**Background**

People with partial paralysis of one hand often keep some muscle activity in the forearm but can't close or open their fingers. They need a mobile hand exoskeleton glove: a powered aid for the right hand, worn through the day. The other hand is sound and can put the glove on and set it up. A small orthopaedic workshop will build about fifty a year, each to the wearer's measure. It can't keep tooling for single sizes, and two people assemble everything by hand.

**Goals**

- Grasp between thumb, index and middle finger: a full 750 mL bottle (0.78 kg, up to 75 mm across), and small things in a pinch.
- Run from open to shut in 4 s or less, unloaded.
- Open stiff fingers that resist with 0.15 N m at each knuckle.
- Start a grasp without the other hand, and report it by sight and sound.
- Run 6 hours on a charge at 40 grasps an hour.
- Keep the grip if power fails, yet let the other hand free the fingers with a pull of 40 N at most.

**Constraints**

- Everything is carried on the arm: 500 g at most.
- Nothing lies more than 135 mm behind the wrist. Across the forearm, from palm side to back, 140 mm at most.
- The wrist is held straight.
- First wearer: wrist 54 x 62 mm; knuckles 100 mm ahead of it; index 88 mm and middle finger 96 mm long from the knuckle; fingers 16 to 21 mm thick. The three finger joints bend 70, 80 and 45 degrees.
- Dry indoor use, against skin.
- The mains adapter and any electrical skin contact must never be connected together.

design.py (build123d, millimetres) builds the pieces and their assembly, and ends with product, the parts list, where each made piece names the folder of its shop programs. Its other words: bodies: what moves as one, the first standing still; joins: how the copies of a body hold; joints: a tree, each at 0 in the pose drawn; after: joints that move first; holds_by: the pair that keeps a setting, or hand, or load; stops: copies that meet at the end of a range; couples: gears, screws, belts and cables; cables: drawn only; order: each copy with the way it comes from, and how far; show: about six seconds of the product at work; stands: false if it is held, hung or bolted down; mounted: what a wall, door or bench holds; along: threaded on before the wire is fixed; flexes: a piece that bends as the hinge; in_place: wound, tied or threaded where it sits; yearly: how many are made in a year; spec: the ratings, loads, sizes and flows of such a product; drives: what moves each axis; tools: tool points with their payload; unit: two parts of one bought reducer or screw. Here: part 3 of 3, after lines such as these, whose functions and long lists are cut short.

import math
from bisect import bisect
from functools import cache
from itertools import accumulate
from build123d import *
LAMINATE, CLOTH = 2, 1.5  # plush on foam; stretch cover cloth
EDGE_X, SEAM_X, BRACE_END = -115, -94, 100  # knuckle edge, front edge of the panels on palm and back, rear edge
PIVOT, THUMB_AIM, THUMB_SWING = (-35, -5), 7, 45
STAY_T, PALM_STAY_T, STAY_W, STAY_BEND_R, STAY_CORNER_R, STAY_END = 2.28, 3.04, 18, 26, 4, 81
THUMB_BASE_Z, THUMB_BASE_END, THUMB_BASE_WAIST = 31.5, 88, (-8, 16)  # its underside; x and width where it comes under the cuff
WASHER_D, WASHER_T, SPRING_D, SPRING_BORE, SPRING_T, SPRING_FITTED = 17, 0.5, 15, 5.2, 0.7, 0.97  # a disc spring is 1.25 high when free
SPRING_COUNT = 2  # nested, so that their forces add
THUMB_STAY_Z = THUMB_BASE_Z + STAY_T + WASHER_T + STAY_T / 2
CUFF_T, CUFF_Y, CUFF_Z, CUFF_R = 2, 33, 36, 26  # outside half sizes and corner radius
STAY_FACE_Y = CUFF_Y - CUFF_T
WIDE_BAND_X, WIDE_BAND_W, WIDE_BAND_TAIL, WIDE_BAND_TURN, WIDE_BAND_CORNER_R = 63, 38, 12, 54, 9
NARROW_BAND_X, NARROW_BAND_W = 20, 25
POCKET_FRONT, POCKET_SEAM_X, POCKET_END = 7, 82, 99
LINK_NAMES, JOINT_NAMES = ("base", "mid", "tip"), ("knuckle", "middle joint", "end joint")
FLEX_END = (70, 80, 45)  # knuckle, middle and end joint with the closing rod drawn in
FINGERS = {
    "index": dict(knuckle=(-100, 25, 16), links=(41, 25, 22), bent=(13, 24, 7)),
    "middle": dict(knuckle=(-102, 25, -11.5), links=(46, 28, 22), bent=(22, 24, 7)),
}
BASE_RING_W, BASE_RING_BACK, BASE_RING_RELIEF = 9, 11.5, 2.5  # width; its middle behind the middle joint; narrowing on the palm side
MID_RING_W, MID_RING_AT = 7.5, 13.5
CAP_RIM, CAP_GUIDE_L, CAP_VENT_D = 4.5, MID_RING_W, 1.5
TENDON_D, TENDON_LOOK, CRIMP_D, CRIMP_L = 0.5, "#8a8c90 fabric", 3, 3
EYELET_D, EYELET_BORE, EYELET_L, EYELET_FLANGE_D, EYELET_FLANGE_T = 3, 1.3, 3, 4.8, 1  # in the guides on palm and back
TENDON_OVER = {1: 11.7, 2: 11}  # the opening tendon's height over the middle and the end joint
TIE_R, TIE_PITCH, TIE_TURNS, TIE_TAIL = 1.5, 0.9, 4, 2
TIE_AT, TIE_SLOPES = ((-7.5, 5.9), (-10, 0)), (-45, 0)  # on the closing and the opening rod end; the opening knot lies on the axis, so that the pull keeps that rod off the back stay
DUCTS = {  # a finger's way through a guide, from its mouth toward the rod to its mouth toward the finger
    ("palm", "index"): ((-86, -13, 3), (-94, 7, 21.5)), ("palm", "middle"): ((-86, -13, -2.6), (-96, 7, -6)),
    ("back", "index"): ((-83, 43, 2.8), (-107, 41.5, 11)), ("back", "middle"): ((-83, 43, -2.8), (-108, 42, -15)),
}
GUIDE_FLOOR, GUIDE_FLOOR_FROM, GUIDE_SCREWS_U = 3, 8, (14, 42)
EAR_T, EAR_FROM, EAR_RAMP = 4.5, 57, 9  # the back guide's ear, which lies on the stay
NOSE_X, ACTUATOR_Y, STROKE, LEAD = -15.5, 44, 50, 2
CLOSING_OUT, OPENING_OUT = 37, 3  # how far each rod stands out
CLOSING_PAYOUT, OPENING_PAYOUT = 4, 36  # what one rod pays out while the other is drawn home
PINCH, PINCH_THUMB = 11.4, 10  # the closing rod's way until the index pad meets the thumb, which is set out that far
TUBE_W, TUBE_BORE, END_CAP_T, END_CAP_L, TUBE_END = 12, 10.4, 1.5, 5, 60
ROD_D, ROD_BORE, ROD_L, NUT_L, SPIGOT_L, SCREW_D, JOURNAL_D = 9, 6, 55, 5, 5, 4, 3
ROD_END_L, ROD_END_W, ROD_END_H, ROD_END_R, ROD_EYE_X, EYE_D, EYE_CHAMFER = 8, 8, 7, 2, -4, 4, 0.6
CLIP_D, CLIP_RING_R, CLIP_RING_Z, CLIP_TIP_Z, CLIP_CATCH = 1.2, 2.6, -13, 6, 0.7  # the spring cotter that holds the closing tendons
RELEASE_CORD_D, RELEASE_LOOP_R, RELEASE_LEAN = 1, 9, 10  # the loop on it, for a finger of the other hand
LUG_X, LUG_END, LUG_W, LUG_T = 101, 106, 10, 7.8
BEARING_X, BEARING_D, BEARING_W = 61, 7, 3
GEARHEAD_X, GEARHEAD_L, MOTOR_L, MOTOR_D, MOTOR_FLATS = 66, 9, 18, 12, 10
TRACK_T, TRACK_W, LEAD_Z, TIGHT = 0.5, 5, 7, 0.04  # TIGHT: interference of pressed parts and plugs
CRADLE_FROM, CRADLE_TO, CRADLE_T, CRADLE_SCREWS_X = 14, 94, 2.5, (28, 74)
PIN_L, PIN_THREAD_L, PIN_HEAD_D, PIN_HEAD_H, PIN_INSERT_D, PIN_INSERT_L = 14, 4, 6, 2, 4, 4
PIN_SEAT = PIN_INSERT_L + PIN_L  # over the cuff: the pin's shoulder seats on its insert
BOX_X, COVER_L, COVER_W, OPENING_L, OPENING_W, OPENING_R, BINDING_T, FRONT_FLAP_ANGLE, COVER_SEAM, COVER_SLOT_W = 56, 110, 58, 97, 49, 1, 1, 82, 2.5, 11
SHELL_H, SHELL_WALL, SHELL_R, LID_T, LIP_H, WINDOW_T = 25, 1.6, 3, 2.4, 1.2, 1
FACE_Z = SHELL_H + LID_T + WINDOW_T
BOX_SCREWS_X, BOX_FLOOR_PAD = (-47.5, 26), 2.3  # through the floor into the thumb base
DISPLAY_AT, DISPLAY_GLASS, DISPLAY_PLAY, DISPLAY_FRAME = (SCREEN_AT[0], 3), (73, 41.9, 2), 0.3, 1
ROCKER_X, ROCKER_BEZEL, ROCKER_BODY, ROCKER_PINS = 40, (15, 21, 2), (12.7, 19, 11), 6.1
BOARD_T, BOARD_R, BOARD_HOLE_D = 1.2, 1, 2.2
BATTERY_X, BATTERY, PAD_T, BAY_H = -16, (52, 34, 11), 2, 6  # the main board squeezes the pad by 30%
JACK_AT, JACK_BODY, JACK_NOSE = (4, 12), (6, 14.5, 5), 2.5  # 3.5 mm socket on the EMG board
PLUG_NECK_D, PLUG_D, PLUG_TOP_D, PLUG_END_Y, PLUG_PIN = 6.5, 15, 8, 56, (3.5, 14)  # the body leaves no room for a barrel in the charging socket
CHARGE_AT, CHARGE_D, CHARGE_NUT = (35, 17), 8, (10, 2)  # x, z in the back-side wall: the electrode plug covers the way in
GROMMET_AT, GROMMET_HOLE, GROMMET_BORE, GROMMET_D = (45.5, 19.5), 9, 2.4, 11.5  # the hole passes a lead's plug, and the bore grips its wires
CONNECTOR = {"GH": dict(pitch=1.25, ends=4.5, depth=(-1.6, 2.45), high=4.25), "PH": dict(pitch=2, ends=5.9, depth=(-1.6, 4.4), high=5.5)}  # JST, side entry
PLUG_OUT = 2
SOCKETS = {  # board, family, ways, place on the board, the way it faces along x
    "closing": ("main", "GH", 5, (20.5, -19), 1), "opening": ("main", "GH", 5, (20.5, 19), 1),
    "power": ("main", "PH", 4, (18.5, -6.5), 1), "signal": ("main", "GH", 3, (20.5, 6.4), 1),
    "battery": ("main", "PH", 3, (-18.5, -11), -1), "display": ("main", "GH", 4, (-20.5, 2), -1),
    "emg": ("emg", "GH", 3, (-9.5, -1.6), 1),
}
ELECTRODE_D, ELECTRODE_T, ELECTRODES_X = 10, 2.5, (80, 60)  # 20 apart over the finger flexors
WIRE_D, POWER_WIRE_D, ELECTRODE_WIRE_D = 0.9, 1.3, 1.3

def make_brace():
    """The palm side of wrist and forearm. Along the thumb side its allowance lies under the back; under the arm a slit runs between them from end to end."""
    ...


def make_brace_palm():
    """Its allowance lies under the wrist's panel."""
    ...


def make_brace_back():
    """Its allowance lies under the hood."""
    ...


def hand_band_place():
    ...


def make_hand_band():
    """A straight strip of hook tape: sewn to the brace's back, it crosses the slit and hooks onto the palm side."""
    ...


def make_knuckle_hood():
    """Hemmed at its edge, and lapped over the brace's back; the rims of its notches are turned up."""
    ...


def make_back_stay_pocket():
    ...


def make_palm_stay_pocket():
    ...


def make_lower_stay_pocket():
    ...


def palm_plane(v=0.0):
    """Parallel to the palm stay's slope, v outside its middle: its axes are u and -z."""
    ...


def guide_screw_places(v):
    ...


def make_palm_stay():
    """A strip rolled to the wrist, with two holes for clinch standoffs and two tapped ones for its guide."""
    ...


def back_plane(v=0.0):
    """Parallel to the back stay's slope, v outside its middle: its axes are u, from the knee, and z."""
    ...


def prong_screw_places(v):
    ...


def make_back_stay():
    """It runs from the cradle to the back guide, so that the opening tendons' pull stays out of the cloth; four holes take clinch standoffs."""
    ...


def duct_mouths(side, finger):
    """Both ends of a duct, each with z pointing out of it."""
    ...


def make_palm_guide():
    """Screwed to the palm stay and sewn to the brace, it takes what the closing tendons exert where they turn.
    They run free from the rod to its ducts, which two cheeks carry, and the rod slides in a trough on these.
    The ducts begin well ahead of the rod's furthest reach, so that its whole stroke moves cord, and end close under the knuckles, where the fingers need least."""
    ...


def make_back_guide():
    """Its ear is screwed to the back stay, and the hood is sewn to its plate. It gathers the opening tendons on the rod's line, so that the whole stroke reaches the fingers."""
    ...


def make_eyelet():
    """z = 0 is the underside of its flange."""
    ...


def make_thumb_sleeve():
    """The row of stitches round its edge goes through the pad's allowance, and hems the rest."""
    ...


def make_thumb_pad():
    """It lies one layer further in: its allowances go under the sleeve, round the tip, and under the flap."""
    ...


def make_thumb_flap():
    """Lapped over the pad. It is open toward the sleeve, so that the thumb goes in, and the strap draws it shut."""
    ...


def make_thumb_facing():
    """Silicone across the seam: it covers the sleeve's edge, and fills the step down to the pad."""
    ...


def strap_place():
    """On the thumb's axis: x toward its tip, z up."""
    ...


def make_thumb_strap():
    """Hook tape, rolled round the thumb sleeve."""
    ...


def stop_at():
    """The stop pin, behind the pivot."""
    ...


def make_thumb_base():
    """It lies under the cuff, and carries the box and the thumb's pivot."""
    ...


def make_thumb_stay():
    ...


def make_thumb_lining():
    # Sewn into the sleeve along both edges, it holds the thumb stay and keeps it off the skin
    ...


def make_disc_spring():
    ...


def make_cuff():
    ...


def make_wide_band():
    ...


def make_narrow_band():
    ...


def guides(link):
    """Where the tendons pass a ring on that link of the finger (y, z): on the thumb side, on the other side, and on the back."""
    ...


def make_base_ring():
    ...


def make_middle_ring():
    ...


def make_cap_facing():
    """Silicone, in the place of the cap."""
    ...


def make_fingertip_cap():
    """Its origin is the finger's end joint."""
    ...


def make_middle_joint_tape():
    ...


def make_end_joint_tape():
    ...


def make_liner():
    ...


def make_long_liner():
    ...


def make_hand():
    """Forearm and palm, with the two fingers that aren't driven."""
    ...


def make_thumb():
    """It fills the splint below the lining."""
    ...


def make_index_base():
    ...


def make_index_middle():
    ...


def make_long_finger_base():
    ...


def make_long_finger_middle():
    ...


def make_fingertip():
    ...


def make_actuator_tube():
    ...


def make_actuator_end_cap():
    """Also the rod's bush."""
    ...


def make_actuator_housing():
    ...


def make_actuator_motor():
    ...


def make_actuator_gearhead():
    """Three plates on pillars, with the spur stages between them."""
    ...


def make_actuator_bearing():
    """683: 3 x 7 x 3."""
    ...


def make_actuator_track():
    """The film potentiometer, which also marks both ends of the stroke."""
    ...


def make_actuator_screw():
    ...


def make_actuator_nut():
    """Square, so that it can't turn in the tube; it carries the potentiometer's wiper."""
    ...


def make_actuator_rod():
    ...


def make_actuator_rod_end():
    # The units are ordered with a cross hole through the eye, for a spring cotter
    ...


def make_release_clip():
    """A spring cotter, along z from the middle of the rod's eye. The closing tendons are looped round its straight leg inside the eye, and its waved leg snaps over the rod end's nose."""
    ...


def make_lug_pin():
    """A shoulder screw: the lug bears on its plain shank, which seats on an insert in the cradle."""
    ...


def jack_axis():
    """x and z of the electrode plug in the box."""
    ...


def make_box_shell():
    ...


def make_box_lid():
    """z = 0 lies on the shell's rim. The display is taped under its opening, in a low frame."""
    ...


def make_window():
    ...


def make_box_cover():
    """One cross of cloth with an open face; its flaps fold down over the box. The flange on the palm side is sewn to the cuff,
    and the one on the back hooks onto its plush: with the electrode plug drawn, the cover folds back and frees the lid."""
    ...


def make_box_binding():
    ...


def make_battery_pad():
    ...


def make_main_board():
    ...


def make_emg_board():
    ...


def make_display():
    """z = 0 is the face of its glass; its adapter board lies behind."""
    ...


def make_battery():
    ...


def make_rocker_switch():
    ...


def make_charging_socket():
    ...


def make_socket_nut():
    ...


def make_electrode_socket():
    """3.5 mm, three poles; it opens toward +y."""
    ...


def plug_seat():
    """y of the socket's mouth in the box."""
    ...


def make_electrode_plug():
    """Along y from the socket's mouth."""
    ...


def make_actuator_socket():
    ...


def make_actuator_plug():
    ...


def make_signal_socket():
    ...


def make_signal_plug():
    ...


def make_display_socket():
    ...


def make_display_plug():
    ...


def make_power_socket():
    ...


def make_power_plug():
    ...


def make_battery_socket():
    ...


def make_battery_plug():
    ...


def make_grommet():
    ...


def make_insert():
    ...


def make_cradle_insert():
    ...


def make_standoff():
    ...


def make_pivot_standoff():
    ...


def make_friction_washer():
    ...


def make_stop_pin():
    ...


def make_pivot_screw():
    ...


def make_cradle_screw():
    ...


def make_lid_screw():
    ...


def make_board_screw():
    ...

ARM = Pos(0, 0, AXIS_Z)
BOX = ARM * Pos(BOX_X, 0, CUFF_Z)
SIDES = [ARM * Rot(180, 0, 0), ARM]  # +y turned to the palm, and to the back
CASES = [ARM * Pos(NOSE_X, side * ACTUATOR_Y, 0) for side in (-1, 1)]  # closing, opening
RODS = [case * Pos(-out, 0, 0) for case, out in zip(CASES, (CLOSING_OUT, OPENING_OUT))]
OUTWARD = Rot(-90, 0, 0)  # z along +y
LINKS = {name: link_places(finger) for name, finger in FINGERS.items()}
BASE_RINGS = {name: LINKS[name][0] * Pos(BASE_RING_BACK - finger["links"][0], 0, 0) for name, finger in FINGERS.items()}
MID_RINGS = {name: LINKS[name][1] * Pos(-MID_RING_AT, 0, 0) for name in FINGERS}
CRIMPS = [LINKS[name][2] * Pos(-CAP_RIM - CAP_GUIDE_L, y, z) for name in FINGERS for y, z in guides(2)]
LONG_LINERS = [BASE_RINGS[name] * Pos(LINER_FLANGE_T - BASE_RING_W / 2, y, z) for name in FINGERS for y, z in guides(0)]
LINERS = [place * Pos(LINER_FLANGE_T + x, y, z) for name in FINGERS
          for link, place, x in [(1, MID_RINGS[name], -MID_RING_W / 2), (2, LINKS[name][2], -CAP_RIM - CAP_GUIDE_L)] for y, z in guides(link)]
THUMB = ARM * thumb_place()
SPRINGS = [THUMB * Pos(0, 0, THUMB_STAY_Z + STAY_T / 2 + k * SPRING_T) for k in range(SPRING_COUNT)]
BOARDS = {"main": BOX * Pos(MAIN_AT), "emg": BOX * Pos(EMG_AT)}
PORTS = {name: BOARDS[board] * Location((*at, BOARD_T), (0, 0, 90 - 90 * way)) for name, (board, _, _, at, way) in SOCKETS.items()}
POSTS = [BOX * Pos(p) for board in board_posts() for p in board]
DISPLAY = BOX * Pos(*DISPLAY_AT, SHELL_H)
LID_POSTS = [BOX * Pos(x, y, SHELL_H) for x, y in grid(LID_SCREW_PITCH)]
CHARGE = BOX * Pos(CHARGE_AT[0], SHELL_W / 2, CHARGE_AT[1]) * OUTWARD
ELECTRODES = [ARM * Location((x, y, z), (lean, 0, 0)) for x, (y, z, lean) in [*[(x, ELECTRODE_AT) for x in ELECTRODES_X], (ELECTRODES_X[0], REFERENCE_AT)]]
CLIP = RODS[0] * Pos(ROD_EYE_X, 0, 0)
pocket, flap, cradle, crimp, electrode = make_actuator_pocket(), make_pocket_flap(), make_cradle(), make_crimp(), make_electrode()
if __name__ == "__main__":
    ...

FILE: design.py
    short_liner, long_liner, eyelet, middle_joint_tape, end_joint_tape = make_liner(), make_long_liner(), make_eyelet(), make_middle_joint_tape(), make_end_joint_tape()
    base_ring, middle_ring, cap, cap_facing, fingertip = make_base_ring(), make_middle_ring(), make_fingertip_cap(), make_cap_facing(), make_fingertip()
    housing, tube, end_cap, motor, gearhead = make_actuator_housing(), make_actuator_tube(), make_actuator_end_cap(), make_actuator_motor(), make_actuator_gearhead()
    bearing, track, screw, nut, rod, rod_end = make_actuator_bearing(), make_actuator_track(), make_actuator_screw(), make_actuator_nut(), make_actuator_rod(), make_actuator_rod_end()
    pin, standoff, cradle_screw, lid_screw, board_screw = make_lug_pin(), make_standoff(), make_cradle_screw(), make_lid_screw(), make_board_screw()
    insert, cradle_insert, grommet, disc_spring = make_insert(), make_cradle_insert(), make_grommet(), make_disc_spring()
    actuator_socket, actuator_plug, signal_socket, signal_plug = make_actuator_socket(), make_actuator_plug(), make_signal_socket(), make_signal_plug()
    assembly = Compound(children=[
        ARM * make_hand(),  # Hand-1
        LINKS["index"][0] * make_index_base(),  # Index base-1
        LINKS["index"][1] * make_index_middle(),  # Index middle-1
        LINKS["middle"][0] * make_long_finger_base(),  # Long finger base-1
        LINKS["middle"][1] * make_long_finger_middle(),  # Long finger middle-1
        *[links[2] * fingertip for links in LINKS.values()],  # Fingertip
        ARM * make_thumb(),  # Thumb-1
        ARM * make_brace(),  # Brace-1
        ARM * make_brace_palm(),  # Brace palm-1
        ARM * make_brace_back(),  # Brace back-1
        ARM * hand_band_place() * make_hand_band(),  # Hand band-1
        ARM * make_knuckle_hood(),  # Knuckle hood-1
        ARM * make_thumb_sleeve(),  # Thumb sleeve-1
        ARM * make_thumb_pad(),  # Thumb pad-1
        ARM * make_thumb_flap(),  # Thumb flap-1
        ARM * make_thumb_facing(),  # Thumb facing-1
        ARM * strap_place() * make_thumb_strap(),  # Thumb strap-1
        THUMB * make_thumb_stay(),  # Thumb stay-1
        THUMB * make_thumb_lining(),  # Thumb lining-1
        ARM * Pos(0, 0, THUMB_BASE_Z) * make_thumb_base(),  # Thumb base-1
        THUMB * Pos(0, 0, THUMB_BASE_Z) * make_pivot_standoff(),  # Pivot standoff-1
        THUMB * Pos(0, 0, THUMB_BASE_Z + STAY_T) * make_friction_washer(),  # Friction washer-1
        *[place * disc_spring for place in SPRINGS],  # Disc spring
        SPRINGS[-1] * Pos(0, 0, SPRING_FITTED) * make_pivot_screw(),  # Pivot screw-1
        ARM * Pos(stop_at()) * Pos(0, 0, THUMB_BASE_Z) * make_stop_pin(),  # Stop pin-1
        ARM * make_palm_stay(),  # Palm stay-1
        ARM * make_back_stay(),  # Back stay-1
        ARM * make_palm_stay_pocket(),  # Palm stay pocket-1
        ARM * make_lower_stay_pocket(),  # Lower stay pocket-1
        ARM * make_back_stay_pocket(),  # Back stay pocket-1
        ARM * make_palm_guide(),  # Palm guide-1
        ARM * make_back_guide(),  # Back guide-1
        *[ARM * place * cradle_screw for place in guide_screw_places(PALM_STAY_T / 2 + GUIDE_FLOOR) + prong_screw_places(STAY_T / 2 + EAR_T)],  # Guide screw
        *[ARM * mouth * eyelet for name in DUCTS for mouth in duct_mouths(*name)],  # Eyelet
        *[place * electrode for place in ELECTRODES],  # Electrode
        ARM * make_cuff(),  # Cuff-1
        ARM * Pos(WIDE_BAND_X, 0, 0) * make_wide_band(),  # Wide band-1
        ARM * Pos(NARROW_BAND_X, 0, 0) * make_narrow_band(),  # Narrow band-1
        *[side * Pos(x, STAY_FACE_Y - t, 0) * OUTWARD * standoff for side, t in zip(SIDES, (PALM_STAY_T, STAY_T)) for x in CRADLE_SCREWS_X],  # Standoff
        *[ARM * Pos(BOX_X + x, 0, THUMB_BASE_Z) * standoff for x in BOX_SCREWS_X],  # Standoff
        *[ARM * place * standoff for place in prong_screw_places(-STAY_T / 2)],  # Standoff
        *[side * Pos(0, CUFF_Y, 0) * cradle for side in SIDES],  # Cradle
        *[side * Location((NOSE_X + LUG_X, CUFF_Y, 0), (90, 0, 0)) * cradle_insert for side in SIDES],  # Cradle insert
        *[side * Pos(x, CUFF_Y + CRADLE_T, 0) * OUTWARD * cradle_screw for side in SIDES for x in CRADLE_SCREWS_X],  # Cradle screw
        *[side * Pos(NOSE_X + LUG_X, CUFF_Y + PIN_SEAT, 0) * OUTWARD * pin for side in SIDES],  # Lug pin
        *[side * Pos(0, CUFF_Y, 0) * pocket for side in SIDES],  # Actuator pocket
        *[side * Pos(0, CUFF_Y, 0) * flap for side in SIDES],  # Pocket flap
        *[case * housing for case in CASES],  # Actuator housing
        *[case * tube for case in CASES],  # Actuator tube
        *[case * end_cap for case in CASES],  # Actuator end cap
        *[case * motor for case in CASES],  # Actuator motor
        *[case * gearhead for case in CASES],  # Actuator gearhead
        *[case * bearing for case in CASES],  # Actuator bearing
        *[case * track for case in CASES],  # Actuator track
        *[case * screw for case in CASES],  # Actuator screw
        *[place * nut for place in RODS],  # Actuator nut
        *[place * rod for place in RODS],  # Actuator rod
        *[place * rod_end for place in RODS],  # Actuator rod end
        CLIP * make_release_clip(),  # Release clip-1
        *[place * base_ring for place in BASE_RINGS.values()],  # Base ring
        *[place * middle_ring for place in MID_RINGS.values()],  # Middle ring
        *[links[2] * cap for links in LINKS.values()],  # Fingertip cap
        *[links[2] * cap_facing for links in LINKS.values()],  # Cap facing
        *[links[1] * middle_joint_tape for links in LINKS.values()],  # Middle joint tape
        *[links[2] * end_joint_tape for links in LINKS.values()],  # End joint tape
        *[place * long_liner for place in LONG_LINERS],  # Long liner
        *[place * short_liner for place in LINERS],  # Liner
        *[place * crimp for place in CRIMPS],  # Crimp
        BOX * make_box_shell(),  # Box shell-1
        *[BOX * Pos(x, 0, BOX_FLOOR_PAD) * cradle_screw for x in BOX_SCREWS_X],  # Box screw
        BOX * Pos(0, 0, SHELL_H) * make_box_lid(),  # Box lid-1
        BOX * Pos(0, 0, SHELL_H + LID_T) * make_window(),  # Window-1
        BOX * make_box_cover(),  # Box cover-1
        BOX * Pos(0, 0, FACE_Z + CLOTH) * make_box_binding(),  # Box binding-1
        DISPLAY * make_display(),  # Display-1
        BOX * Pos(ROCKER_X, 0, FACE_Z) * make_rocker_switch(),  # Rocker switch-1
        BOX * Pos(BATTERY_X, 0, SHELL_WALL + BATTERY[2]) * make_battery_pad(),  # Battery pad-1
        BOX * Pos(BATTERY_X, 0, SHELL_WALL) * make_battery(),  # Battery-1
        BOARDS["main"] * make_main_board(),  # Main board-1
        BOARDS["emg"] * make_emg_board(),  # EMG board-1
        *[PORTS[name] * actuator_socket for name in ("closing", "opening")],  # Actuator socket
        *[PORTS[name] * actuator_plug for name in ("closing", "opening")],  # Actuator plug
        *[PORTS[name] * signal_socket for name in ("signal", "emg")],  # Signal socket
        *[PORTS[name] * signal_plug for name in ("signal", "emg")],  # Signal plug
        PORTS["display"] * make_display_socket(),  # Display socket-1
        PORTS["display"] * make_display_plug(),  # Display plug-1
        PORTS["power"] * make_power_socket(),  # Power socket-1
        PORTS["power"] * make_power_plug(),  # Power plug-1
        PORTS["battery"] * make_battery_socket(),  # Battery socket-1
        PORTS["battery"] * make_battery_plug(),  # Battery plug-1
        BOARDS["emg"] * Pos(*JACK_AT, BOARD_T) * make_electrode_socket(),  # Electrode socket-1
        BOX * Pos(jack_axis()[0], plug_seat(), jack_axis()[1]) * make_electrode_plug(),  # Electrode plug-1
        CHARGE * make_charging_socket(),  # Charging socket-1
        CHARGE * Location((0, 0, -SHELL_WALL), (180, 0, 0)) * make_socket_nut(),  # Socket nut-1
        *[BOX * Pos(GROMMET_AT[0], side * GROMMET_AT[1], 0) * grommet for side in (-1, 1)],  # Grommet
        *[place * insert for place in POSTS + LID_POSTS],  # Insert
        *[place * Pos(0, 0, BOARD_T) * board_screw for place in POSTS],  # Board screw
        *[place * Pos(0, 0, LID_T) * lid_screw for place in LID_POSTS],  # Lid screw
    ])


# ---------------------------------------------------------------- tendons and wires

def spot(place, point, way, body="frame"):
    """A point of a cable and its direction there, both given in that place."""
    at = (place * Pos(point)).position
    return body, at, ((place * Pos(Vector(point) + Vector(way))).position - at).normalized()


def cable(d, finish, spots):
    return {"d": d, "finish": finish, "through": [[body, list(at), list(way)] for body, at, way in spots]}

def toward(a, b, lead):
    """Two points that keep the span from a to b straight, lead from its ends."""
    way = (b[1] - a[1]).normalized()
    return [(a[0], a[1] + (way + a[2]).normalized() * lead, way), (b[0], b[1] - (way + b[2]).normalized() * lead, way)]


def tendon(finger, guide):
    """One strand from a rod's eye through its duct and both rings to its crimp on the cap. Guide 2 opens.
    Guides 0 and 1 close: they are the two halves of one cord, whose bight lies round the cotter in the eye."""
    opens = guide == 2
    rod, name = RODS[opens], "opening rod" if opens else "closing rod"
    side = (1, -1, 0)[guide]
    z, bight = (0.6 if finger == "index" else -0.6), (CLIP_D + TENDON_D) / 2
    if opens:
        eye = [spot(rod, (ROD_EYE_X - 1.2, y, z), (0, 1, 0), name) for y in (-ROD_END_W / 2, ROD_END_W / 2 - 0.6)]
        eye.append(spot(rod, (ROD_EYE_X - 3.4, ROD_END_W / 2 + TENDON_D, z), (-1, 0, 0), name))
        eye += [spot(rod * Pos(TIE_AT[opens]), (-x, 0, z), (-1, 0, 0), name) for x in (TIE_PITCH, TIE_PITCH * TIE_TURNS)]
    else:
        eye = [spot(CLIP, point, way, name) for point, way in [
            ((0, -bight, z), (side, 0, 0)), ((side * bight, 0, z), (0, 1, 0)), ((-EYE_D / 2, ROD_END_W / 2 + 0.4, z + side * TENDON_D / 2), (-1, 1, 0))]]
    ducted = [spot(ARM * Pos(0, 0, side * TENDON_D / 2) * mouth, (0, 0, EYELET_FLANGE_T / 2), (0, 0, way))
              for mouth, way in zip(duct_mouths("back" if opens else "palm", finger), (-1, 1))]
    path = eye + toward(eye[-1], ducted[0], 2) + ducted
    for link, (place, x0, x1) in enumerate([(BASE_RINGS[finger], BASE_RING_W / 2, -BASE_RING_W / 2), (MID_RINGS[finger], MID_RING_W / 2, -MID_RING_W / 2),
                                            (LINKS[finger][2], -CAP_RIM, -CAP_RIM - CAP_GUIDE_L - CRIMP_L)]):
        if opens and link:  # over the joint
            over = [spot(LINKS[finger][link] * Rot(0, 0, turn), (0, TENDON_OVER[link], 0), (-1, 0, 0), f"{finger} {LINK_NAMES[on]}")
                    for turn, on in ((-FINGERS[finger]["bent"][link], link - 1), (0, link))]
            path += toward(path[-1], over[0], 1)[:1] + over
        ring = [spot(place, (x, *guides(link)[guide]), (-1, 0, 0), f"{finger} {LINK_NAMES[link]}") for x in (x0, x1)]
        path += toward(path[-1], ring[0], 1)[opens and link > 0:] + ring
    return cable(TENDON_D, TENDON_LOOK, path)


def tie(opens):
    """The opening tendons' tail is led round the nose of the rod end and wound back on the strands. The closing ones are only whipped together, ahead of their bights."""
    rod, name = RODS[opens], "opening rod" if opens else "closing rod"
    way = Vector(-1, 0).rotate(Axis.Z, TIE_SLOPES[opens])
    coil = rod * Location(Plane(TIE_AT[opens], x_dir=Vector(0, 0, 1).cross(way), z_dir=way))
    turns = [coil * Location((0, 0, TIE_PITCH * k / 4), (0, 0, 90 * (k + 1))) for k in range(4 * TIE_TURNS + 1)]
    nose = [spot(rod, point, way, name) for point, way in [
        ((ROD_EYE_X - 1, -ROD_END_W / 2, 0), (0, -1, 0)), ((-ROD_END_L + 1, -ROD_END_W / 2 - TENDON_D, 0), (-1, 0, 0)),
        ((-ROD_END_L - 1, 1 - ROD_END_W / 2, 0), (0, 1, 0))] if opens]
    return cable(TENDON_D, TENDON_LOOK, nose + [spot(turn, (TIE_R, 0, 0), (0, 1, 0.1), name) for turn in turns] + [spot(turns[-1], (TIE_R, TIE_TAIL, 1), (0, 1, 0.2), name)])


def loom(d, colours, stations, twist=0):
    """Wires that run together. A station is a spot, or a spot and the step from wire to wire where they lie side by side."""
    count, wires, across = len(colours), [[] for _ in colours], Vector(0.1, 1, 0.2)
    radius = d / 2 / math.sin(math.pi / count)
    for n, station in enumerate(stations):
        (body, at, way), step = station if len(station) == 2 else (station, None)
        across = (across - way * across.dot(way)).normalized() if step is None else Vector(step).normalized()
        for k, wire in enumerate(wires):
            angle = math.pi * (1 - (2 * k + 1) / count) + math.radians(twist * n)
            off = Vector(step) * (k - (count - 1) / 2) if step else (across * -math.sin(angle) + way.cross(across) * math.cos(angle)) * radius
            wire.append((body, at + off, way))
    return wires


def at_plug(name, leaving, shift=0):
    """The station behind a lead's plug."""
    _, family, _, _, _ = SOCKETS[name]
    kind = CONNECTOR[family]
    return spot(PORTS[name], (kind["depth"][1] + PLUG_OUT, shift * kind["pitch"], kind["high"] / 2), (1 if leaving else -1, 0, 0)), (0, kind["pitch"], 0)


def leads(d, colours, stations):
    return [cable(d, f"{colour} plastic", wire) for colour, wire in zip(colours, loom(d, colours, stations))]


def actuator_lead(name, side):
    """Motor plus, the potentiometer's three and motor minus, out of the pocket's rear and up through the floor of the box."""
    colours, case, ribbon, y = ["red", "green", "black", "white", "blue"], CASES[side > 0], (0, 1.1, 0), side * GROMMET_AT[1]
    inside = [((41, y, 13), (-2, 0, 1)), ((27, y, 17), (-1, 0, 0))] if side < 0 else [  # under the charging socket
        ((43, 18.5, 9.5), (-3, -1, 1)), ((36, 16.5, 10.9), (-1, 0, 0)), ((28.5, 17.5, 12.5), (-2, 0.3, 1)), ((21, 19, 17), (-1, 0, 0.1))]
    wires = loom(WIRE_D, colours, [
        (spot(case, (GEARHEAD_X + GEARHEAD_L + MOTOR_L, 0, LEAD_Z), (1, 0, 0)), ribbon), (spot(case, (LUG_X, 0, LEAD_Z), (1, 0, 0)), ribbon),
        spot(ARM, (POCKET_END, side * (ACTUATOR_Y - 1.5), LEAD_Z - 0.5), (1, 0, 0)), spot(ARM, (POCKET_END + 10, side * 35, 11), (0, -side * 4, 3)),
        spot(ARM, (POCKET_END + 6, side * 24, 23), (-3, -side * 5, 9)),
        spot(BOX, (GROMMET_AT[0], y, -2), (0, 0, 1)), spot(BOX, (GROMMET_AT[0], y, SHELL_WALL + 1.5), (0, 0, 1)),
        *[spot(BOX, point, way) for point, way in inside], at_plug(name, False)])
    for k in (1, 2, 3):
        wires[k][:0] = [spot(case, (x, (k - 2) * 1.1, z), (1, 0, 0)) for x, z in [(TUBE_END, 5), (GEARHEAD_X + 0.5, LEAD_Z)]]
    return [cable(WIRE_D, f"{colour} plastic", wire) for colour, wire in zip(colours, wires)]


def electrode_leads():
    """Twisted from the plug to the rear edge of the brace; the reference ends on the back, the other two cross to the palm side."""
    x, z = jack_axis()
    colours = ["red", "blue", "black"]
    wires = loom(ELECTRODE_WIRE_D, colours, [
        spot(BOX, (x, PLUG_END_Y, z), (0, 1, 0)), spot(ARM, (95.5, 62.5, 43.5), (1, 0, -0.2)), spot(ARM, (103, 57.5, 39), (4, -3, -2)),
        spot(ARM, (111, 49, 33), (3, -5, -3)), spot(ARM, (115, 38, 28), (1, -6, -2)), spot(ARM, (114, 27, 26), (-1, -3, 0))], twist=110)
    for k, (wire, electrode) in enumerate(zip(wires, ELECTRODES)):
        lane = (0, 6.2, 0)[k]
        if k < 2:
            wire += [spot(ARM, (113 + 1.5 * k, 8, 31), (0, -1, 0.1)), spot(ARM, (111 + 1.5 * k, -9, 30), (-0.3, -1, -0.3))]
        x = ELECTRODES_X[k % 2]
        wire += [spot(electrode, (BRACE_END + 2 - x, lane, ELECTRODE_T / 2 - lane / 8), (-1, 0, 0))]
        if k == 1:
            wire += [spot(electrode, (ELECTRODES_X[0] - x - 4, lane, ELECTRODE_T / 2 - lane / 8), (-1, 0, 0))]
        wire += [spot(electrode, (ELECTRODE_D / 2, 0, ELECTRODE_T / 2 - 0.2), (-1, 0, 0))]
    return [cable(ELECTRODE_WIRE_D, f"{colour} plastic", wire) for colour, wire in zip(colours, wires)]


def release_cord():
    """A loop through the cotter's ring. It hangs in line with the cotter, so that a pull draws it straight out."""
    ring, r = CLIP * Pos(-CLIP_RING_R, 0, CLIP_RING_Z - CLIP_RING_R) * Rot(RELEASE_LEAN, 0, 0), RELEASE_LOOP_R
    hitch = (CLIP_D + RELEASE_CORD_D) / 2
    return cable(RELEASE_CORD_D, "red fabric", [spot(ring, point, way, "closing rod") for point, way in [
        ((0, 0, hitch), (0, 1, 0)), ((0, hitch, 0), (0, 0, -1)), ((0, 0, -2 * r), (0, 0, -1)), ((r, 0, -3 * r), (1, 0, 0)), ((2 * r, 0, -2 * r), (0, 0, 1)),
        ((r, 0, -r), (-1, 0, 0.5)), ((0, -hitch, 0), (0, 0, 1)), ((0, -0.2, hitch), (0, 1, 0))]])


# Rails. Pack: 7.4 V, 1000 mAh, through a 2 A fuse and the rocker, which cuts every load and is the stop switch.
#   VM 7.4 V, 1.7 A with both motors stalled (2 A unpulsed): one bridge of 3.6 A MOSFETs a motor, pulsed to 6 V.
#   3.3 V, 80 mA, from an AMS1117: ATmega328P, current amplifiers, display, EMG board, buzzer and both potentiometers.
#   Charging: 10 V +-3% from a medical adapter (2 MOPP), through fuse, clamp and diode to a BQ24005, which then has 9.25 V at the least: 0.3 A to 8.4 V, with timer,
#   and only while the pack's thermistor reads 0 to 45 C. No adapter's plug goes in beside the electrode plug; an angled one that is already in may still let that plug's pin into its socket.
# Closing and opening actuator: bridge A and B, potentiometer on ADC0 and ADC1, by a five-wire lead each. Each bridge has a shunt of its own, filtered and amplified to ADC6 and ADC7.
#   By these the controller holds the closing tendons to 60 N together and the opening ones to 30 N (0.27 A), and it stops a motor that has stalled.
#   The closing tendons leave their rod at a slant, so its limit follows the potentiometer: 55 N (0.46 A) at home, 43 N at 37 mm out, 31 N at the far end.
#   Once the cotter is drawn, the bights fall free, and the fingers can be straightened, wherever the rod stands.
# Electrodes: three-wire lead and plug to the EMG board, and from there to ADC2 by the signal lead, three wires on three-way plugs. Display: I2C, four wires on a four-way plug.
CABLES = [
    *[tendon(finger, guide) for finger in FINGERS for guide in range(3)], tie(False), tie(True), release_cord(),
    *actuator_lead("closing", -1), *actuator_lead("opening", 1), *electrode_leads(),
    *leads(POWER_WIRE_D, ["yellow", "black", "red"], [  # the pack's thermistor on pin 3, minus on pin 2, plus on pin 1
        *[(spot(BOX, (BATTERY_X - BATTERY[0] / 2 - out, SOCKETS["battery"][3][1], z), way), (0, 2, 0))
          for out, z, way in [(0, 8.5, (-1, 0, 0)), (4.7, 13.2, (0, 0, 1)), (0, 18, (1, 0, 0))]], at_plug("battery", False)]),
    *leads(POWER_WIRE_D, ["red", "red"], [  # a turn of slack lets the lid, or the rocker alone, be lifted out
        at_plug("power", True, 1),
        *[(spot(BOX, point, way), (0, POWER_WIRE_D, 0)) for point, way in [
            ((22, -4.7, 18), (1, 0, 0)), ((26.6, -3.9, 13.4), (0, 0.1, -1)), ((22, -3.1, 8.8), (-1, 0.1, 0)), ((17.4, -2.3, 13.4), (0, 0.1, 1)), ((22, -1.5, 18), (1, 0.1, 0))]],
        (spot(BOX, (ROCKER_X - 2.4, 0, FACE_Z - ROCKER_BODY[2] - 4), (1, 0, 0)), (0, 7, 0))]),
    *leads(POWER_WIRE_D, ["black", "red"], [
        at_plug("power", True, -1), *[(spot(BOX, point, way), (0, 0, POWER_WIRE_D)) for point, way in [((24, -9, 19.5), (1, 0.1, 0.1)), ((30, -2, 20), (0, 1, 0)), ((30.5, 8, 18), (0.3, 1, -0.3))]],
        (spot(CHARGE, (0, 0, -13), (0, 0, 1)), (0, 0, 3))]),
    *leads(WIRE_D, ["black", "red", "yellow", "blue"], [  # with a loop of slack ahead of the battery
        (spot(DISPLAY, (2 - DISPLAY_GLASS[0] / 2, 7, -DISPLAY_GLASS[2] - BOARD_T), (0, 0, -1)), (0, 2, 0)),
        *[spot(BOX, point, way) for point, way in [
            ((-44, 14.5, 15.5), (-1, 1.1, -0.6)), ((-47.5, 20, 12.8), (-0.3, 1, -0.9)), ((-48, 22, 8), (0, 0, -1)), ((-48, 17, 3.5), (0, -1, 0)), ((-48.5, 3, 3.5), (0, -1, 0)),
            ((-49, -2.5, 9.5), (0, 0, 1)), ((-43, 1.5, 17), (1, 0.1, 0.1))]], at_plug("display", False)]),
    *leads(WIRE_D, ["black", "red", "yellow"], [
        at_plug("emg", True), (spot(BOX, (27.7, 4.9, 12.6), (0, 0.1, 1)), (0, 1.25, 0)), at_plug("signal", False)]),
]

# ---------------------------------------------------------------- product

ACTUATOR = "micro linear actuator with lead screw, 6 V 5 W, 50 mm stroke, 60 N, 15 mm/s, potentiometer, IP43"
WEARER = "the wearer's right hand and forearm, as an articulated form"
DRIVES = [("closing", 1, 1, [CLOSING_OUT - STROKE, CLOSING_OUT]), ("opening", 2, -1, [-OPENING_OUT, STROKE - OPENING_OUT])]  # name, copy, way along x, range
BONES = {"index": ["Index base-1", "Index middle-1", "Fingertip-1"], "middle": ["Long finger base-1", "Long finger middle-1", "Fingertip-2"]}
TAPES = {name: {1: f"Middle joint tape-{k}", 2: f"End joint tape-{k}"} for k, name in enumerate(FINGERS, 1)}
WORN = {name: [f"Base ring-{k}", f"Middle ring-{k}", f"Fingertip cap-{k}"] for k, name in enumerate(FINGERS, 1)}


def copies(name, count, first=1):
    return [f"{name}-{k}" for k in range(first, first + count)]


LINED = {name: [copies("Long liner", 3, 3 * k + 1), copies("Liner", 3, 6 * k + 1), copies("Liner", 3, 6 * k + 4)] for k, name in enumerate(FINGERS)}


def made(name, material, finish):
    return {name: {"folder": name.lower().replace(" ", "_"), "material": material, "finish": finish}}


def bought(name, what, finish, material, grams, **more):
    return {name: {"bought": what, "finish": finish, "material": material, "grams": grams, **more}}


def flexing(finger, joint):
    """Degrees for each mm of the closing rod, on average."""
    return (FLEX_END[joint] - finger["bent"][joint]) / CLOSING_OUT


def rod_thread(male, x, way):
    return {"male": male, "d": ROD_BORE, "pitch": 1, "from": [x, 0, 0], "to": [x + way * (SPIGOT_L + (0 if male else 2)), 0, 0]}


def merged(parts):
    return {name: piece for part in parts for name, piece in part.items()}


def actuator_parts(k):
    return [f"Actuator {part}-{k}" for part in ("housing", "tube", "end cap", "motor", "gearhead", "bearing", "track", "screw", "nut", "rod", "rod end")]


def put(names, way, travel):
    return {"put": [names] if isinstance(names, str) else names, "from": way, "travel": travel}


def eyelets_in(side, first):
    return [put(f"Eyelet-{k}", list(Plane(mouth).z_dir), 4) for k, mouth in enumerate([mouth for finger in FINGERS for mouth in duct_mouths(side, finger)], first)]


THUMB_OUT = {"thumb": THUMB_SWING}
ABOVE, BELOW, PALM, BACK, FRONT, REAR = [0, 0, 1], [0, 0, -1], [0, -1, 0], [0, 1, 0], [-1, 0, 0], [1, 0, 0]

product = {
    "name": "Mobile hand exoskeleton glove",
    "yearly": 50,
    "pieces": merged([
        *[made(name, "fabric", "black fabric") for name in (
            "Brace", "Brace palm", "Brace back", "Hand band", "Knuckle hood", "Thumb sleeve", "Thumb pad", "Thumb flap", "Thumb lining", "Palm stay pocket", "Lower stay pocket",
            "Back stay pocket", "Cuff", "Wide band", "Narrow band", "Actuator pocket", "Pocket flap", "Box cover", "Box binding")],
        *[made(name, "fabric", "#d9b39c fabric") for name in ("Middle joint tape", "End joint tape")],  # woven non-roll elastic
        made("Thumb strap", "fabric", "#2e3034 fabric"),
        *[made(name, "aluminium 6061-T6", "black anodised") for name in ("Palm stay", "Back stay", "Thumb base", "Thumb stay")],
        *[made(name, "resin", "#ecd6d2 plastic") for name in ("Base ring", "Middle ring", "Fingertip cap")],  # clear elastic resin of 70 to 80 Shore A
        *[made(name, "PA12", "black plastic") for name in ("Palm guide", "Back guide", "Cradle", "Box shell", "Box lid")],
        made("Window", "PC", "#38343a clear"),
        made("Battery pad", "foam", "dark grey foam"),
        *[made(name, "rubber", "black rubber") for name in ("Cap facing", "Thumb facing")],  # silicone paste that cures at room temperature
        made("Main board", "FR4", "green plastic"),
        made("EMG board", "FR4", "green plastic"),
        *[bought(name, WEARER, "#d2a088 plastic", "foam", grams, prop=name in ("Hand", "Thumb")) for name, grams in (
            ("Hand", 140), ("Thumb", 10), ("Index base", 3), ("Index middle", 1), ("Long finger base", 3), ("Long finger middle", 1), ("Fingertip", 1))],
        bought("Actuator housing", ACTUATOR, "black plastic", "PA6-GF30", 8),
        bought("Actuator tube", ACTUATOR, "aluminium", "aluminium 6063-T6", 5.5),
        bought("Actuator end cap", ACTUATOR, "black plastic", "acetal (POM)", 0.4),
        bought("Actuator motor", ACTUATOR, "zinc steel", "steel DC01", 9),
        bought("Actuator gearhead", ACTUATOR, "brass", "brass C360", 4),
        bought("Actuator bearing", ACTUATOR, "steel", "bearing steel 100Cr6", 0.5),
        bought("Actuator track", ACTUATOR, "black plastic", "PET", 0.2),
        bought("Actuator screw", ACTUATOR, "stainless steel", "stainless steel 303", 5.5),
        bought("Actuator nut", ACTUATOR, "white plastic", "acetal (POM)", 0.8, threads=[rod_thread(True, ROD_L, -1)]),
        bought("Actuator rod", ACTUATOR, "aluminium", "aluminium 6063-T6", 5.2, threads=[rod_thread(False, 0, 1), rod_thread(False, ROD_L, -1)]),
        bought("Actuator rod end", ACTUATOR, "black plastic", "PA6-GF30", 0.6, threads=[rod_thread(True, 0, 1)]),
        bought("Lug pin", "low-head shoulder screw 4 x 14, M3 x 4, with a locking patch", "stainless steel", "stainless steel 303", 1.9,
               threads=[{"male": True, "d": 3, "pitch": 0.5, "from": [0, 0, -PIN_L], "to": [0, 0, -PIN_L - PIN_THREAD_L]}]),
        bought("Release clip", "spring cotter (R-clip) 1.2 x 22", "blackened steel", "spring steel", 0.4, flexible=True),
        bought("Eyelet", "polished ceramic thread guide eyelet 3 x 1.3, flanged, bell-mouthed", "black", "alumina", 0.1),
        bought("Liner", "polished ceramic thread guide tube 2 x 0.8, flanged, bell-mouthed, 7.5 long", "white", "alumina", 0.07),
        bought("Long liner", "polished ceramic thread guide tube 2 x 0.8, flanged, bell-mouthed, 9 long", "white", "alumina", 0.08),
        bought("Friction washer", "vulcanised fibre washer 17 x 7.4 x 0.5", "dark red", "phenolic laminate", 0.1),
        bought("Disc spring", "disc spring DIN 2093 15 x 5.2 x 0.7, free height 1.25", "steel", "spring steel", 0.85),
        bought("Crimp", "copper stop sleeve for 0.5 mm cord", "black", "copper", 0.18),
        bought("Electrode", "dry EMG electrode 10 mm, a sew-in pad of silver-plated knit", "grey fabric", "fabric", 0.1),
        bought("Electrode plug", "3.5 mm three-pole plug of an EMG electrode lead, with a 15 mm body", "black plastic", "PVC", 6),
        bought("Electrode socket", "3.5 mm three-pole jack socket SJ-3523-SMT", "black plastic", "PA6", 0.7),
        bought("Display", "OLED panel 2.7 inch, 128 x 64, on an I2C adapter board, 3.3 V 0.2 W", "black plastic", "glass", 20),
        bought("Battery", "lithium polymer pack 2S 7.4 V 1000 mAh with protection and balancing board and a 10k B3435 thermistor", "aluminium", "aluminium 1050-H14", 42),
        bought("Grommet", "slit membrane grommet for a 9 mm hole", "black rubber", "rubber", 0.3),
        *[bought(f"{name} {end}", f"JST {kind} {end}", "white plastic", "PA6", 0.3) for end in ("socket", "plug") for name, kind in (
            ("Actuator", "GH 5-way 1 A"), ("Signal", "GH 3-way 1 A"), ("Display", "GH 4-way 1 A"), ("Power", "PH 4-way 2 A"), ("Battery", "PH 3-way 2 A"))],
        bought("Socket nut", "panel nut M8x1 of the DC jack, 10 across flats", "steel", "brass C360", 0.6,
               threads=[{"male": False, "d": CHARGE_D, "pitch": 1, "from": [0, 0, 0], "to": [0, 0, CHARGE_NUT[1]]}]),
        {"Rocker switch": {"bought": "SWITCH rocker", "finish": "black plastic"}, "Charging socket": {"bought": "JACK 5.5x2.1"},
         "Standoff": {"bought": "STANDOFF M3x4"}, "Pivot standoff": {"bought": "STANDOFF M5x5"}, "Stop pin": {"bought": "ISO2338 3x5"}, "Insert": {"bought": "INSERT M2x3"},
         "Cradle insert": {"bought": "INSERT M3x4"},
         **{name: {"bought": size} for name, size in (  # set with thread-locker
             ("Cradle screw", "ISO10642 M3x6"), ("Box screw", "ISO10642 M3x6"), ("Guide screw", "ISO10642 M3x6"), ("Pivot screw", "ISO7380 M5x6"))},
         "Lid screw": {"bought": "ISO10642 M2x5", "finish": "blackened steel"}, "Board screw": {"bought": "ISO7045 M2x4"}},
    ]),
    "bodies": {
        "frame": ["Hand-1"],
        **{f"{name} rod": [f"Actuator {part}-{k}" for part in ("rod", "nut", "rod end")] + ["Release clip-1"] * (name == "closing") for name, k, _, _ in DRIVES},
        **{f"{name} screw": [f"Actuator screw-{k}"] for name, k, _, _ in DRIVES},
        **{f"{name} {link}": [BONES[name][n], WORN[name][n], *LINED[name][n], *([TAPES[name][n]] if n else []), *([*copies("Crimp", 3, 3 * k + 1), f"Cap facing-{k + 1}"] if n == 2 else [])]
           for k, name in enumerate(FINGERS) for n, link in enumerate(LINK_NAMES)},
        "thumb": ["Thumb-1", "Thumb stay-1", "Thumb lining-1", "Thumb sleeve-1", "Thumb pad-1", "Thumb flap-1", "Thumb strap-1", "Thumb facing-1"],
    },
    "joins": [
        # The strap, the bands, the flaps and the cover are sewn at one end only, and hook onto the plush at the other
        *[[name, "Brace-1", "sew"] for name in ("Brace palm-1", "Brace back-1", "Palm stay pocket-1", "Lower stay pocket-1", "Cuff-1", *copies("Electrode", 2))],
        *[[name, "Brace palm-1", "sew"] for name in ("Palm guide-1", "Palm stay pocket-1", "Lower stay pocket-1")],
        *[[name, "Brace back-1", "sew"] for name in ("Knuckle hood-1", "Hand band-1", "Back stay pocket-1", "Electrode-3")],
        ["Back guide-1", "Knuckle hood-1", "sew"],
        ["Thumb pad-1", "Thumb sleeve-1", "sew"], ["Thumb lining-1", "Thumb sleeve-1", "sew"], ["Thumb flap-1", "Thumb pad-1", "sew"], ["Thumb strap-1", "Thumb flap-1", "sew"],
        *[[name, "Cuff-1", "sew"] for name in ("Wide band-1", "Narrow band-1", "Box cover-1", *copies("Actuator pocket", 2), *copies("Pocket flap", 2))],
        ["Box binding-1", "Box cover-1", "sew"],
        # The silicone bonds where it is spread
        *[["Thumb facing-1", name, "glue"] for name in ("Thumb sleeve-1", "Thumb pad-1")],
        *[[f"Cap facing-{k}", f"Fingertip cap-{k}", "glue"] for k in (1, 2)],
        *[[f"Standoff-{k + 1}", ("Palm stay-1", "Back stay-1", "Thumb base-1", "Back stay-1")[k // 2], "press"] for k in range(8)],  # clinched, after anodising
        ["Pivot standoff-1", "Thumb base-1", "press"], ["Stop pin-1", "Thumb base-1", "press"],
        *[[f"Eyelet-{k + 1}", ("Palm guide-1", "Back guide-1")[k // 4], "glue"] for k in range(8)],
        *[[liner, worn, "glue"] for name in FINGERS for worn, liners in zip(WORN[name], LINED[name]) for liner in liners],
        *[[tape, worn, "sew"] for name in FINGERS for n, tape in TAPES[name].items() for worn in WORN[name][n - 1:n + 1]],
        ["Release clip-1", "Actuator rod end-1", "snap"],
        *[[f"Actuator {a}-{k}", f"Actuator {b}-{k}", how] for k in (1, 2) for a, b, how in (
            ("tube", "housing", "press"), ("end cap", "tube", "press"), ("track", "tube", "glue"), ("bearing", "housing", "press"), ("gearhead", "housing", "press"))],
        *[[worn, bone, "press"] for name in FINGERS for worn, bone in zip(WORN[name], BONES[name])],  # stretched on by hand
        # The inserts are knurled and melted in
        *[[name, "Box shell-1", "press"] for name in copies("Insert", 11)],
        *[[f"Cradle insert-{k}", f"Cradle-{k}", "press"] for k in (1, 2)],
        *[[name, "Box shell-1", "snap"] for name in copies("Grommet", 2)],
        ["Rocker switch-1", "Box lid-1", "snap"],
        ["Battery pad-1", "Battery-1", "glue"], ["Display-1", "Box lid-1", "glue"],  # both by double-sided tape, which peels off
        *[[name, "Main board-1", "solder"] for name in (*copies("Actuator socket", 2), "Signal socket-1", "Display socket-1", "Power socket-1", "Battery socket-1")],
        *[[name, "EMG board-1", "solder"] for name in ("Signal socket-2", "Electrode socket-1")],
        # The plugs are held by their latches and sprung contacts, and pull out by hand
        *[[f"{name} plug-{k}", f"{name} socket-{k}", "press"] for name, count in (("Actuator", 2), ("Signal", 2), ("Display", 1), ("Power", 1), ("Battery", 1), ("Electrode", 1)) for k in range(1, count + 1)],
    ],
    "joints": [
        *[{"name": name, "type": "slide", "on": "frame", "moves": f"{name} rod", "at": list(CASES[k - 1].position), "axis": [way, 0, 0], "range": span,
           **({"after": THUMB_OUT} if name == "closing" else {})} for name, k, way, span in DRIVES],
        *[{"name": f"{name} screw", "type": "hinge", "on": "frame", "moves": f"{name} screw", "at": list((CASES[k - 1] * Pos(BEARING_X, 0, 0)).position), "axis": [way, 0, 0]} for name, k, way, _ in DRIVES],
        *[{"name": f"{name} {joint}", "type": "hinge", "on": f"{name} {LINK_NAMES[n - 1]}" if n else "frame", "moves": f"{name} {LINK_NAMES[n]}",
           "at": list(LINKS[name][n].position), "axis": list(Plane(LINKS[name][n]).z_dir), "range": [-finger["bent"][n], FLEX_END[n] - finger["bent"][n]], "after": THUMB_OUT,
           **({"flexes": TAPES[name][n]} if n else {})}
          for name, finger in FINGERS.items() for n, joint in enumerate(JOINT_NAMES)],
        # The disc springs press with about 1200 N, and the pivot slips on its washer and under the screw's head at about 2.2 N m: 22 N at the thumb's pad
        {"name": "thumb", "type": "hinge", "on": "frame", "moves": "thumb", "at": list((THUMB * Pos(0, 0, THUMB_STAY_Z)).position), "axis": [0, 0, 1],
         "range": [0, THUMB_SWING], "holds_by": ["Friction washer-1", "Thumb stay-1"]},
    ],
    "stops": [{"joint": "thumb", "at": end, "between": ["Thumb stay-1", "Stop pin-1"]} for end in (0, THUMB_SWING)],
    "couples": [
        *[{"follows": f"{name} screw", "drive": name, "ratio": 360 / LEAD, "between": [f"Actuator screw-{k}", f"Actuator nut-{k}"], "unit": True} for name, k, _, _ in DRIVES],
        # The closing tendons only pull, unevenly along the stroke, and go slack where the fingers stop; the opening tendons pull them back.
        # From straight to shut the closing tendons need 36.3 and 37.4 mm of the 39.2 that their rod gives, and the opening ones 44.4 and 43.8 of 49.4.
        # Both are tied on the wearer, with straight fingers: the closing rod fully out, the opening rod home. As drawn, the opening ones are let out by 7 and 10 mm, for a hand that rests bent.
        *[{"follows": f"{name} {joint}", "drive": "closing", "ratio": flexing(finger, n), "cable": True}
          for name, finger in FINGERS.items() for n, joint in enumerate(JOINT_NAMES)],
    ],
    "drives": [{"joint": name, "by": [f"Actuator motor-{k}", f"Actuator screw-{k}"], "rated": 60, "peak": 80, "speed": 15} for name, k, _, _ in DRIVES],
    "tools": [{"on": WORN[name][2], "at": list((LINKS[name][2] * Pos(-14, -10, 0)).position), "payload_kg": 0.39} for name in FINGERS],  # together, a full 750 mL bottle
    "cables": CABLES,
    "order": [
        # The cloth is sewn on the bench, with stays, guides and electrodes in it, and wrapped on afterwards; here it is built up on the hand
        {"put": ["Hand-1", *BONES["index"], *BONES["middle"]]},
        put(copies("Electrode", 3), ABOVE, 40),
        put("Brace palm-1", PALM, 40),
        put("Brace-1", PALM, 60),
        put("Brace back-1", BACK, 60),
        put("Knuckle hood-1", BACK, 50),
        put("Hand band-1", BELOW, 40),
        {"group": "palm stay", "steps": [
            {"put": ["Palm stay-1"]}, put(copies("Standoff", 2), BACK, 10),
            {"group": "palm guide", "steps": [{"put": ["Palm guide-1"]}, *eyelets_in("palm", 1)]},
            put("@palm guide", list(palm_plane().z_dir), 20), put(copies("Guide screw", 2), list(palm_plane().z_dir), 20)]},
        put("@palm stay", PALM, 40),
        put(["Palm stay pocket-1", "Lower stay pocket-1"], PALM, 40),
        {"group": "back stay", "steps": [
            {"put": ["Back stay-1"]}, put(copies("Standoff", 2, 3), PALM, 10), put(copies("Standoff", 2, 7), list(-back_plane().z_dir), 10),
            {"group": "back guide", "steps": [{"put": ["Back guide-1"]}, *eyelets_in("back", 5)]},
            put("@back guide", list(back_plane().z_dir), 20), put(copies("Guide screw", 2, 3), list(back_plane().z_dir), 20)]},
        put("@back stay", BACK, 40),
        put("Back stay pocket-1", BACK, 40),
        put("Thumb pad-1", PALM, 60),
        put("Thumb-1", ABOVE, 50),
        put("Thumb flap-1", PALM, 20),
        put("Thumb lining-1", ABOVE, 30),
        {"group": "splint", "steps": [
            {"put": ["Thumb base-1"]}, put([*copies("Standoff", 2, 5), "Pivot standoff-1"], BELOW, 10), put("Stop pin-1", ABOVE, 10),
            *[put(name, ABOVE, 10) for name in ("Friction washer-1", "Thumb stay-1", *copies("Disc spring", SPRING_COUNT), "Pivot screw-1")]]},
        put("@splint", ABOVE, 40),
        put("Thumb sleeve-1", ABOVE, 40),
        put("Thumb facing-1", FRONT, 10),
        put("Thumb strap-1", [0, -1, 0.4], 40),
        {"put": ["Cuff-1"], "in_place": "wound"},  # wrapped round once
        *[step for k, way in ((1, PALM), (2, BACK)) for step in (
            {"group": f"cradle {k}", "steps": [{"put": [f"Cradle-{k}"]}, put(f"Cradle insert-{k}", [-v for v in way], 10)]},
            put(f"@cradle {k}", way, 20), put(copies("Cradle screw", 2, 2 * k - 1), way, 20),
            {"put": actuator_parts(k), "path": [[-10, 0, 0], [30 * v for v in way]]}, put(f"Lug pin-{k}", way, 20), put(f"Actuator pocket-{k}", way, 30), put(f"Pocket flap-{k}", way, 30))],
        # The box is filled where it stands, so that the actuators' leads come up through its floor before it is shut
        {"group": "shell", "steps": [
            {"put": ["Box shell-1"]},
            put(copies("Insert", 11), ABOVE, 30),
            put("Charging socket-1", BACK, 20),
            {"put": ["Socket nut-1"], "path": [[0, -12, 0], [0, 0, 30]]}]},
        put("@shell", ABOVE, 40),
        put(copies("Box screw", 2), ABOVE, 30),
        put(copies("Grommet", 2), ABOVE, 6),
        {"group": "emg", "steps": [{"put": ["EMG board-1"]}, put(["Signal socket-2", "Electrode socket-1"], ABOVE, 10), put("Signal plug-2", REAR, 5)]},
        {"put": ["@emg"], "path": [[0, 0, 1], [0, -11.6, 0], [0, 0, 30]]},
        put(copies("Board screw", 3, 5), ABOVE, 30),
        {"group": "pack", "steps": [{"put": ["Battery-1"]}, put("Battery pad-1", ABOVE, 10)]},
        put("@pack", ABOVE, 30),
        {"group": "main", "steps": [{"put": ["Main board-1"]}, put([*copies("Actuator socket", 2), "Signal socket-1", "Display socket-1", "Power socket-1", "Battery socket-1"], ABOVE, 10)]},
        put("@main", ABOVE, 30),
        put(copies("Board screw", 4), ABOVE, 30),
        *[{"put": names, "path": [[way * 7, 0, 0], [0, 0, 20]]} for names, way in (
            ([*copies("Actuator plug", 2), "Signal plug-1", "Power plug-1"], 1), (["Display plug-1", "Battery plug-1"], -1))],
        {"group": "lid", "steps": [{"put": ["Box lid-1"]}, put("Display-1", BELOW, 10)]},
        put("@lid", ABOVE, 20),
        put(copies("Lid screw", 4), ABOVE, 10),
        put("Window-1", ABOVE, 10),
        put("Rocker switch-1", ABOVE, 25),
        put("Box cover-1", ABOVE, 50),
        put("Box binding-1", ABOVE, 10),
        put("Electrode plug-1", BACK, 20),
        *[put([tapes[n] for tapes in TAPES.values()], BACK, 20) for n in (2, 1)],  # sewn into rings and cap on the bench, and drawn on with them
        *[step for name in FINGERS for worn, bone, liners, link in zip(WORN[name], BONES[name], LINED[name], LINKS[name]) for step in (
            {"put": [worn], "along": bone}, put(liners, list(-Plane(link).x_dir), 10))],
        *[put(f"Cap facing-{k}", list(-Plane(links[2]).y_dir), 10) for k, links in enumerate(LINKS.values(), 1)],  # spread on at the bench
        {"put": copies("Crimp", 6), "in_place": "threaded"},
        put("Release clip-1", BELOW, 15),
        put(["Wide band-1", "Narrow band-1"], BELOW, 50),
    ],
    "show": [
        {"move": {"closing": -CLOSING_PAYOUT, "opening": -OPENING_OUT, **THUMB_OUT}, "seconds": 0.7},
        {"move": {"closing": CLOSING_OUT, "opening": OPENING_PAYOUT}, "seconds": 2.8},
        {"move": {"closing": 0, "opening": 0}, "seconds": 2.5},
        {"move": {"thumb": PINCH_THUMB}, "seconds": 0.5},
        {"move": {"closing": PINCH, "opening": PINCH}, "seconds": 0.8},
    ],
    "stands": False,
    "mounted": ["Hand-1"],
    "spec": {
        "grams": 445,
        "volts": 7.4, "run_hours": 6,  # for dry use: the box isn't sealed
        "loads": [{"on": "Actuator rod end-1", "newtons": 60, "way": [-0.71, 0.7, 0]}, {"on": "Actuator rod end-2", "newtons": 60, "way": [-0.98, -0.17, 0]}],
    },
}
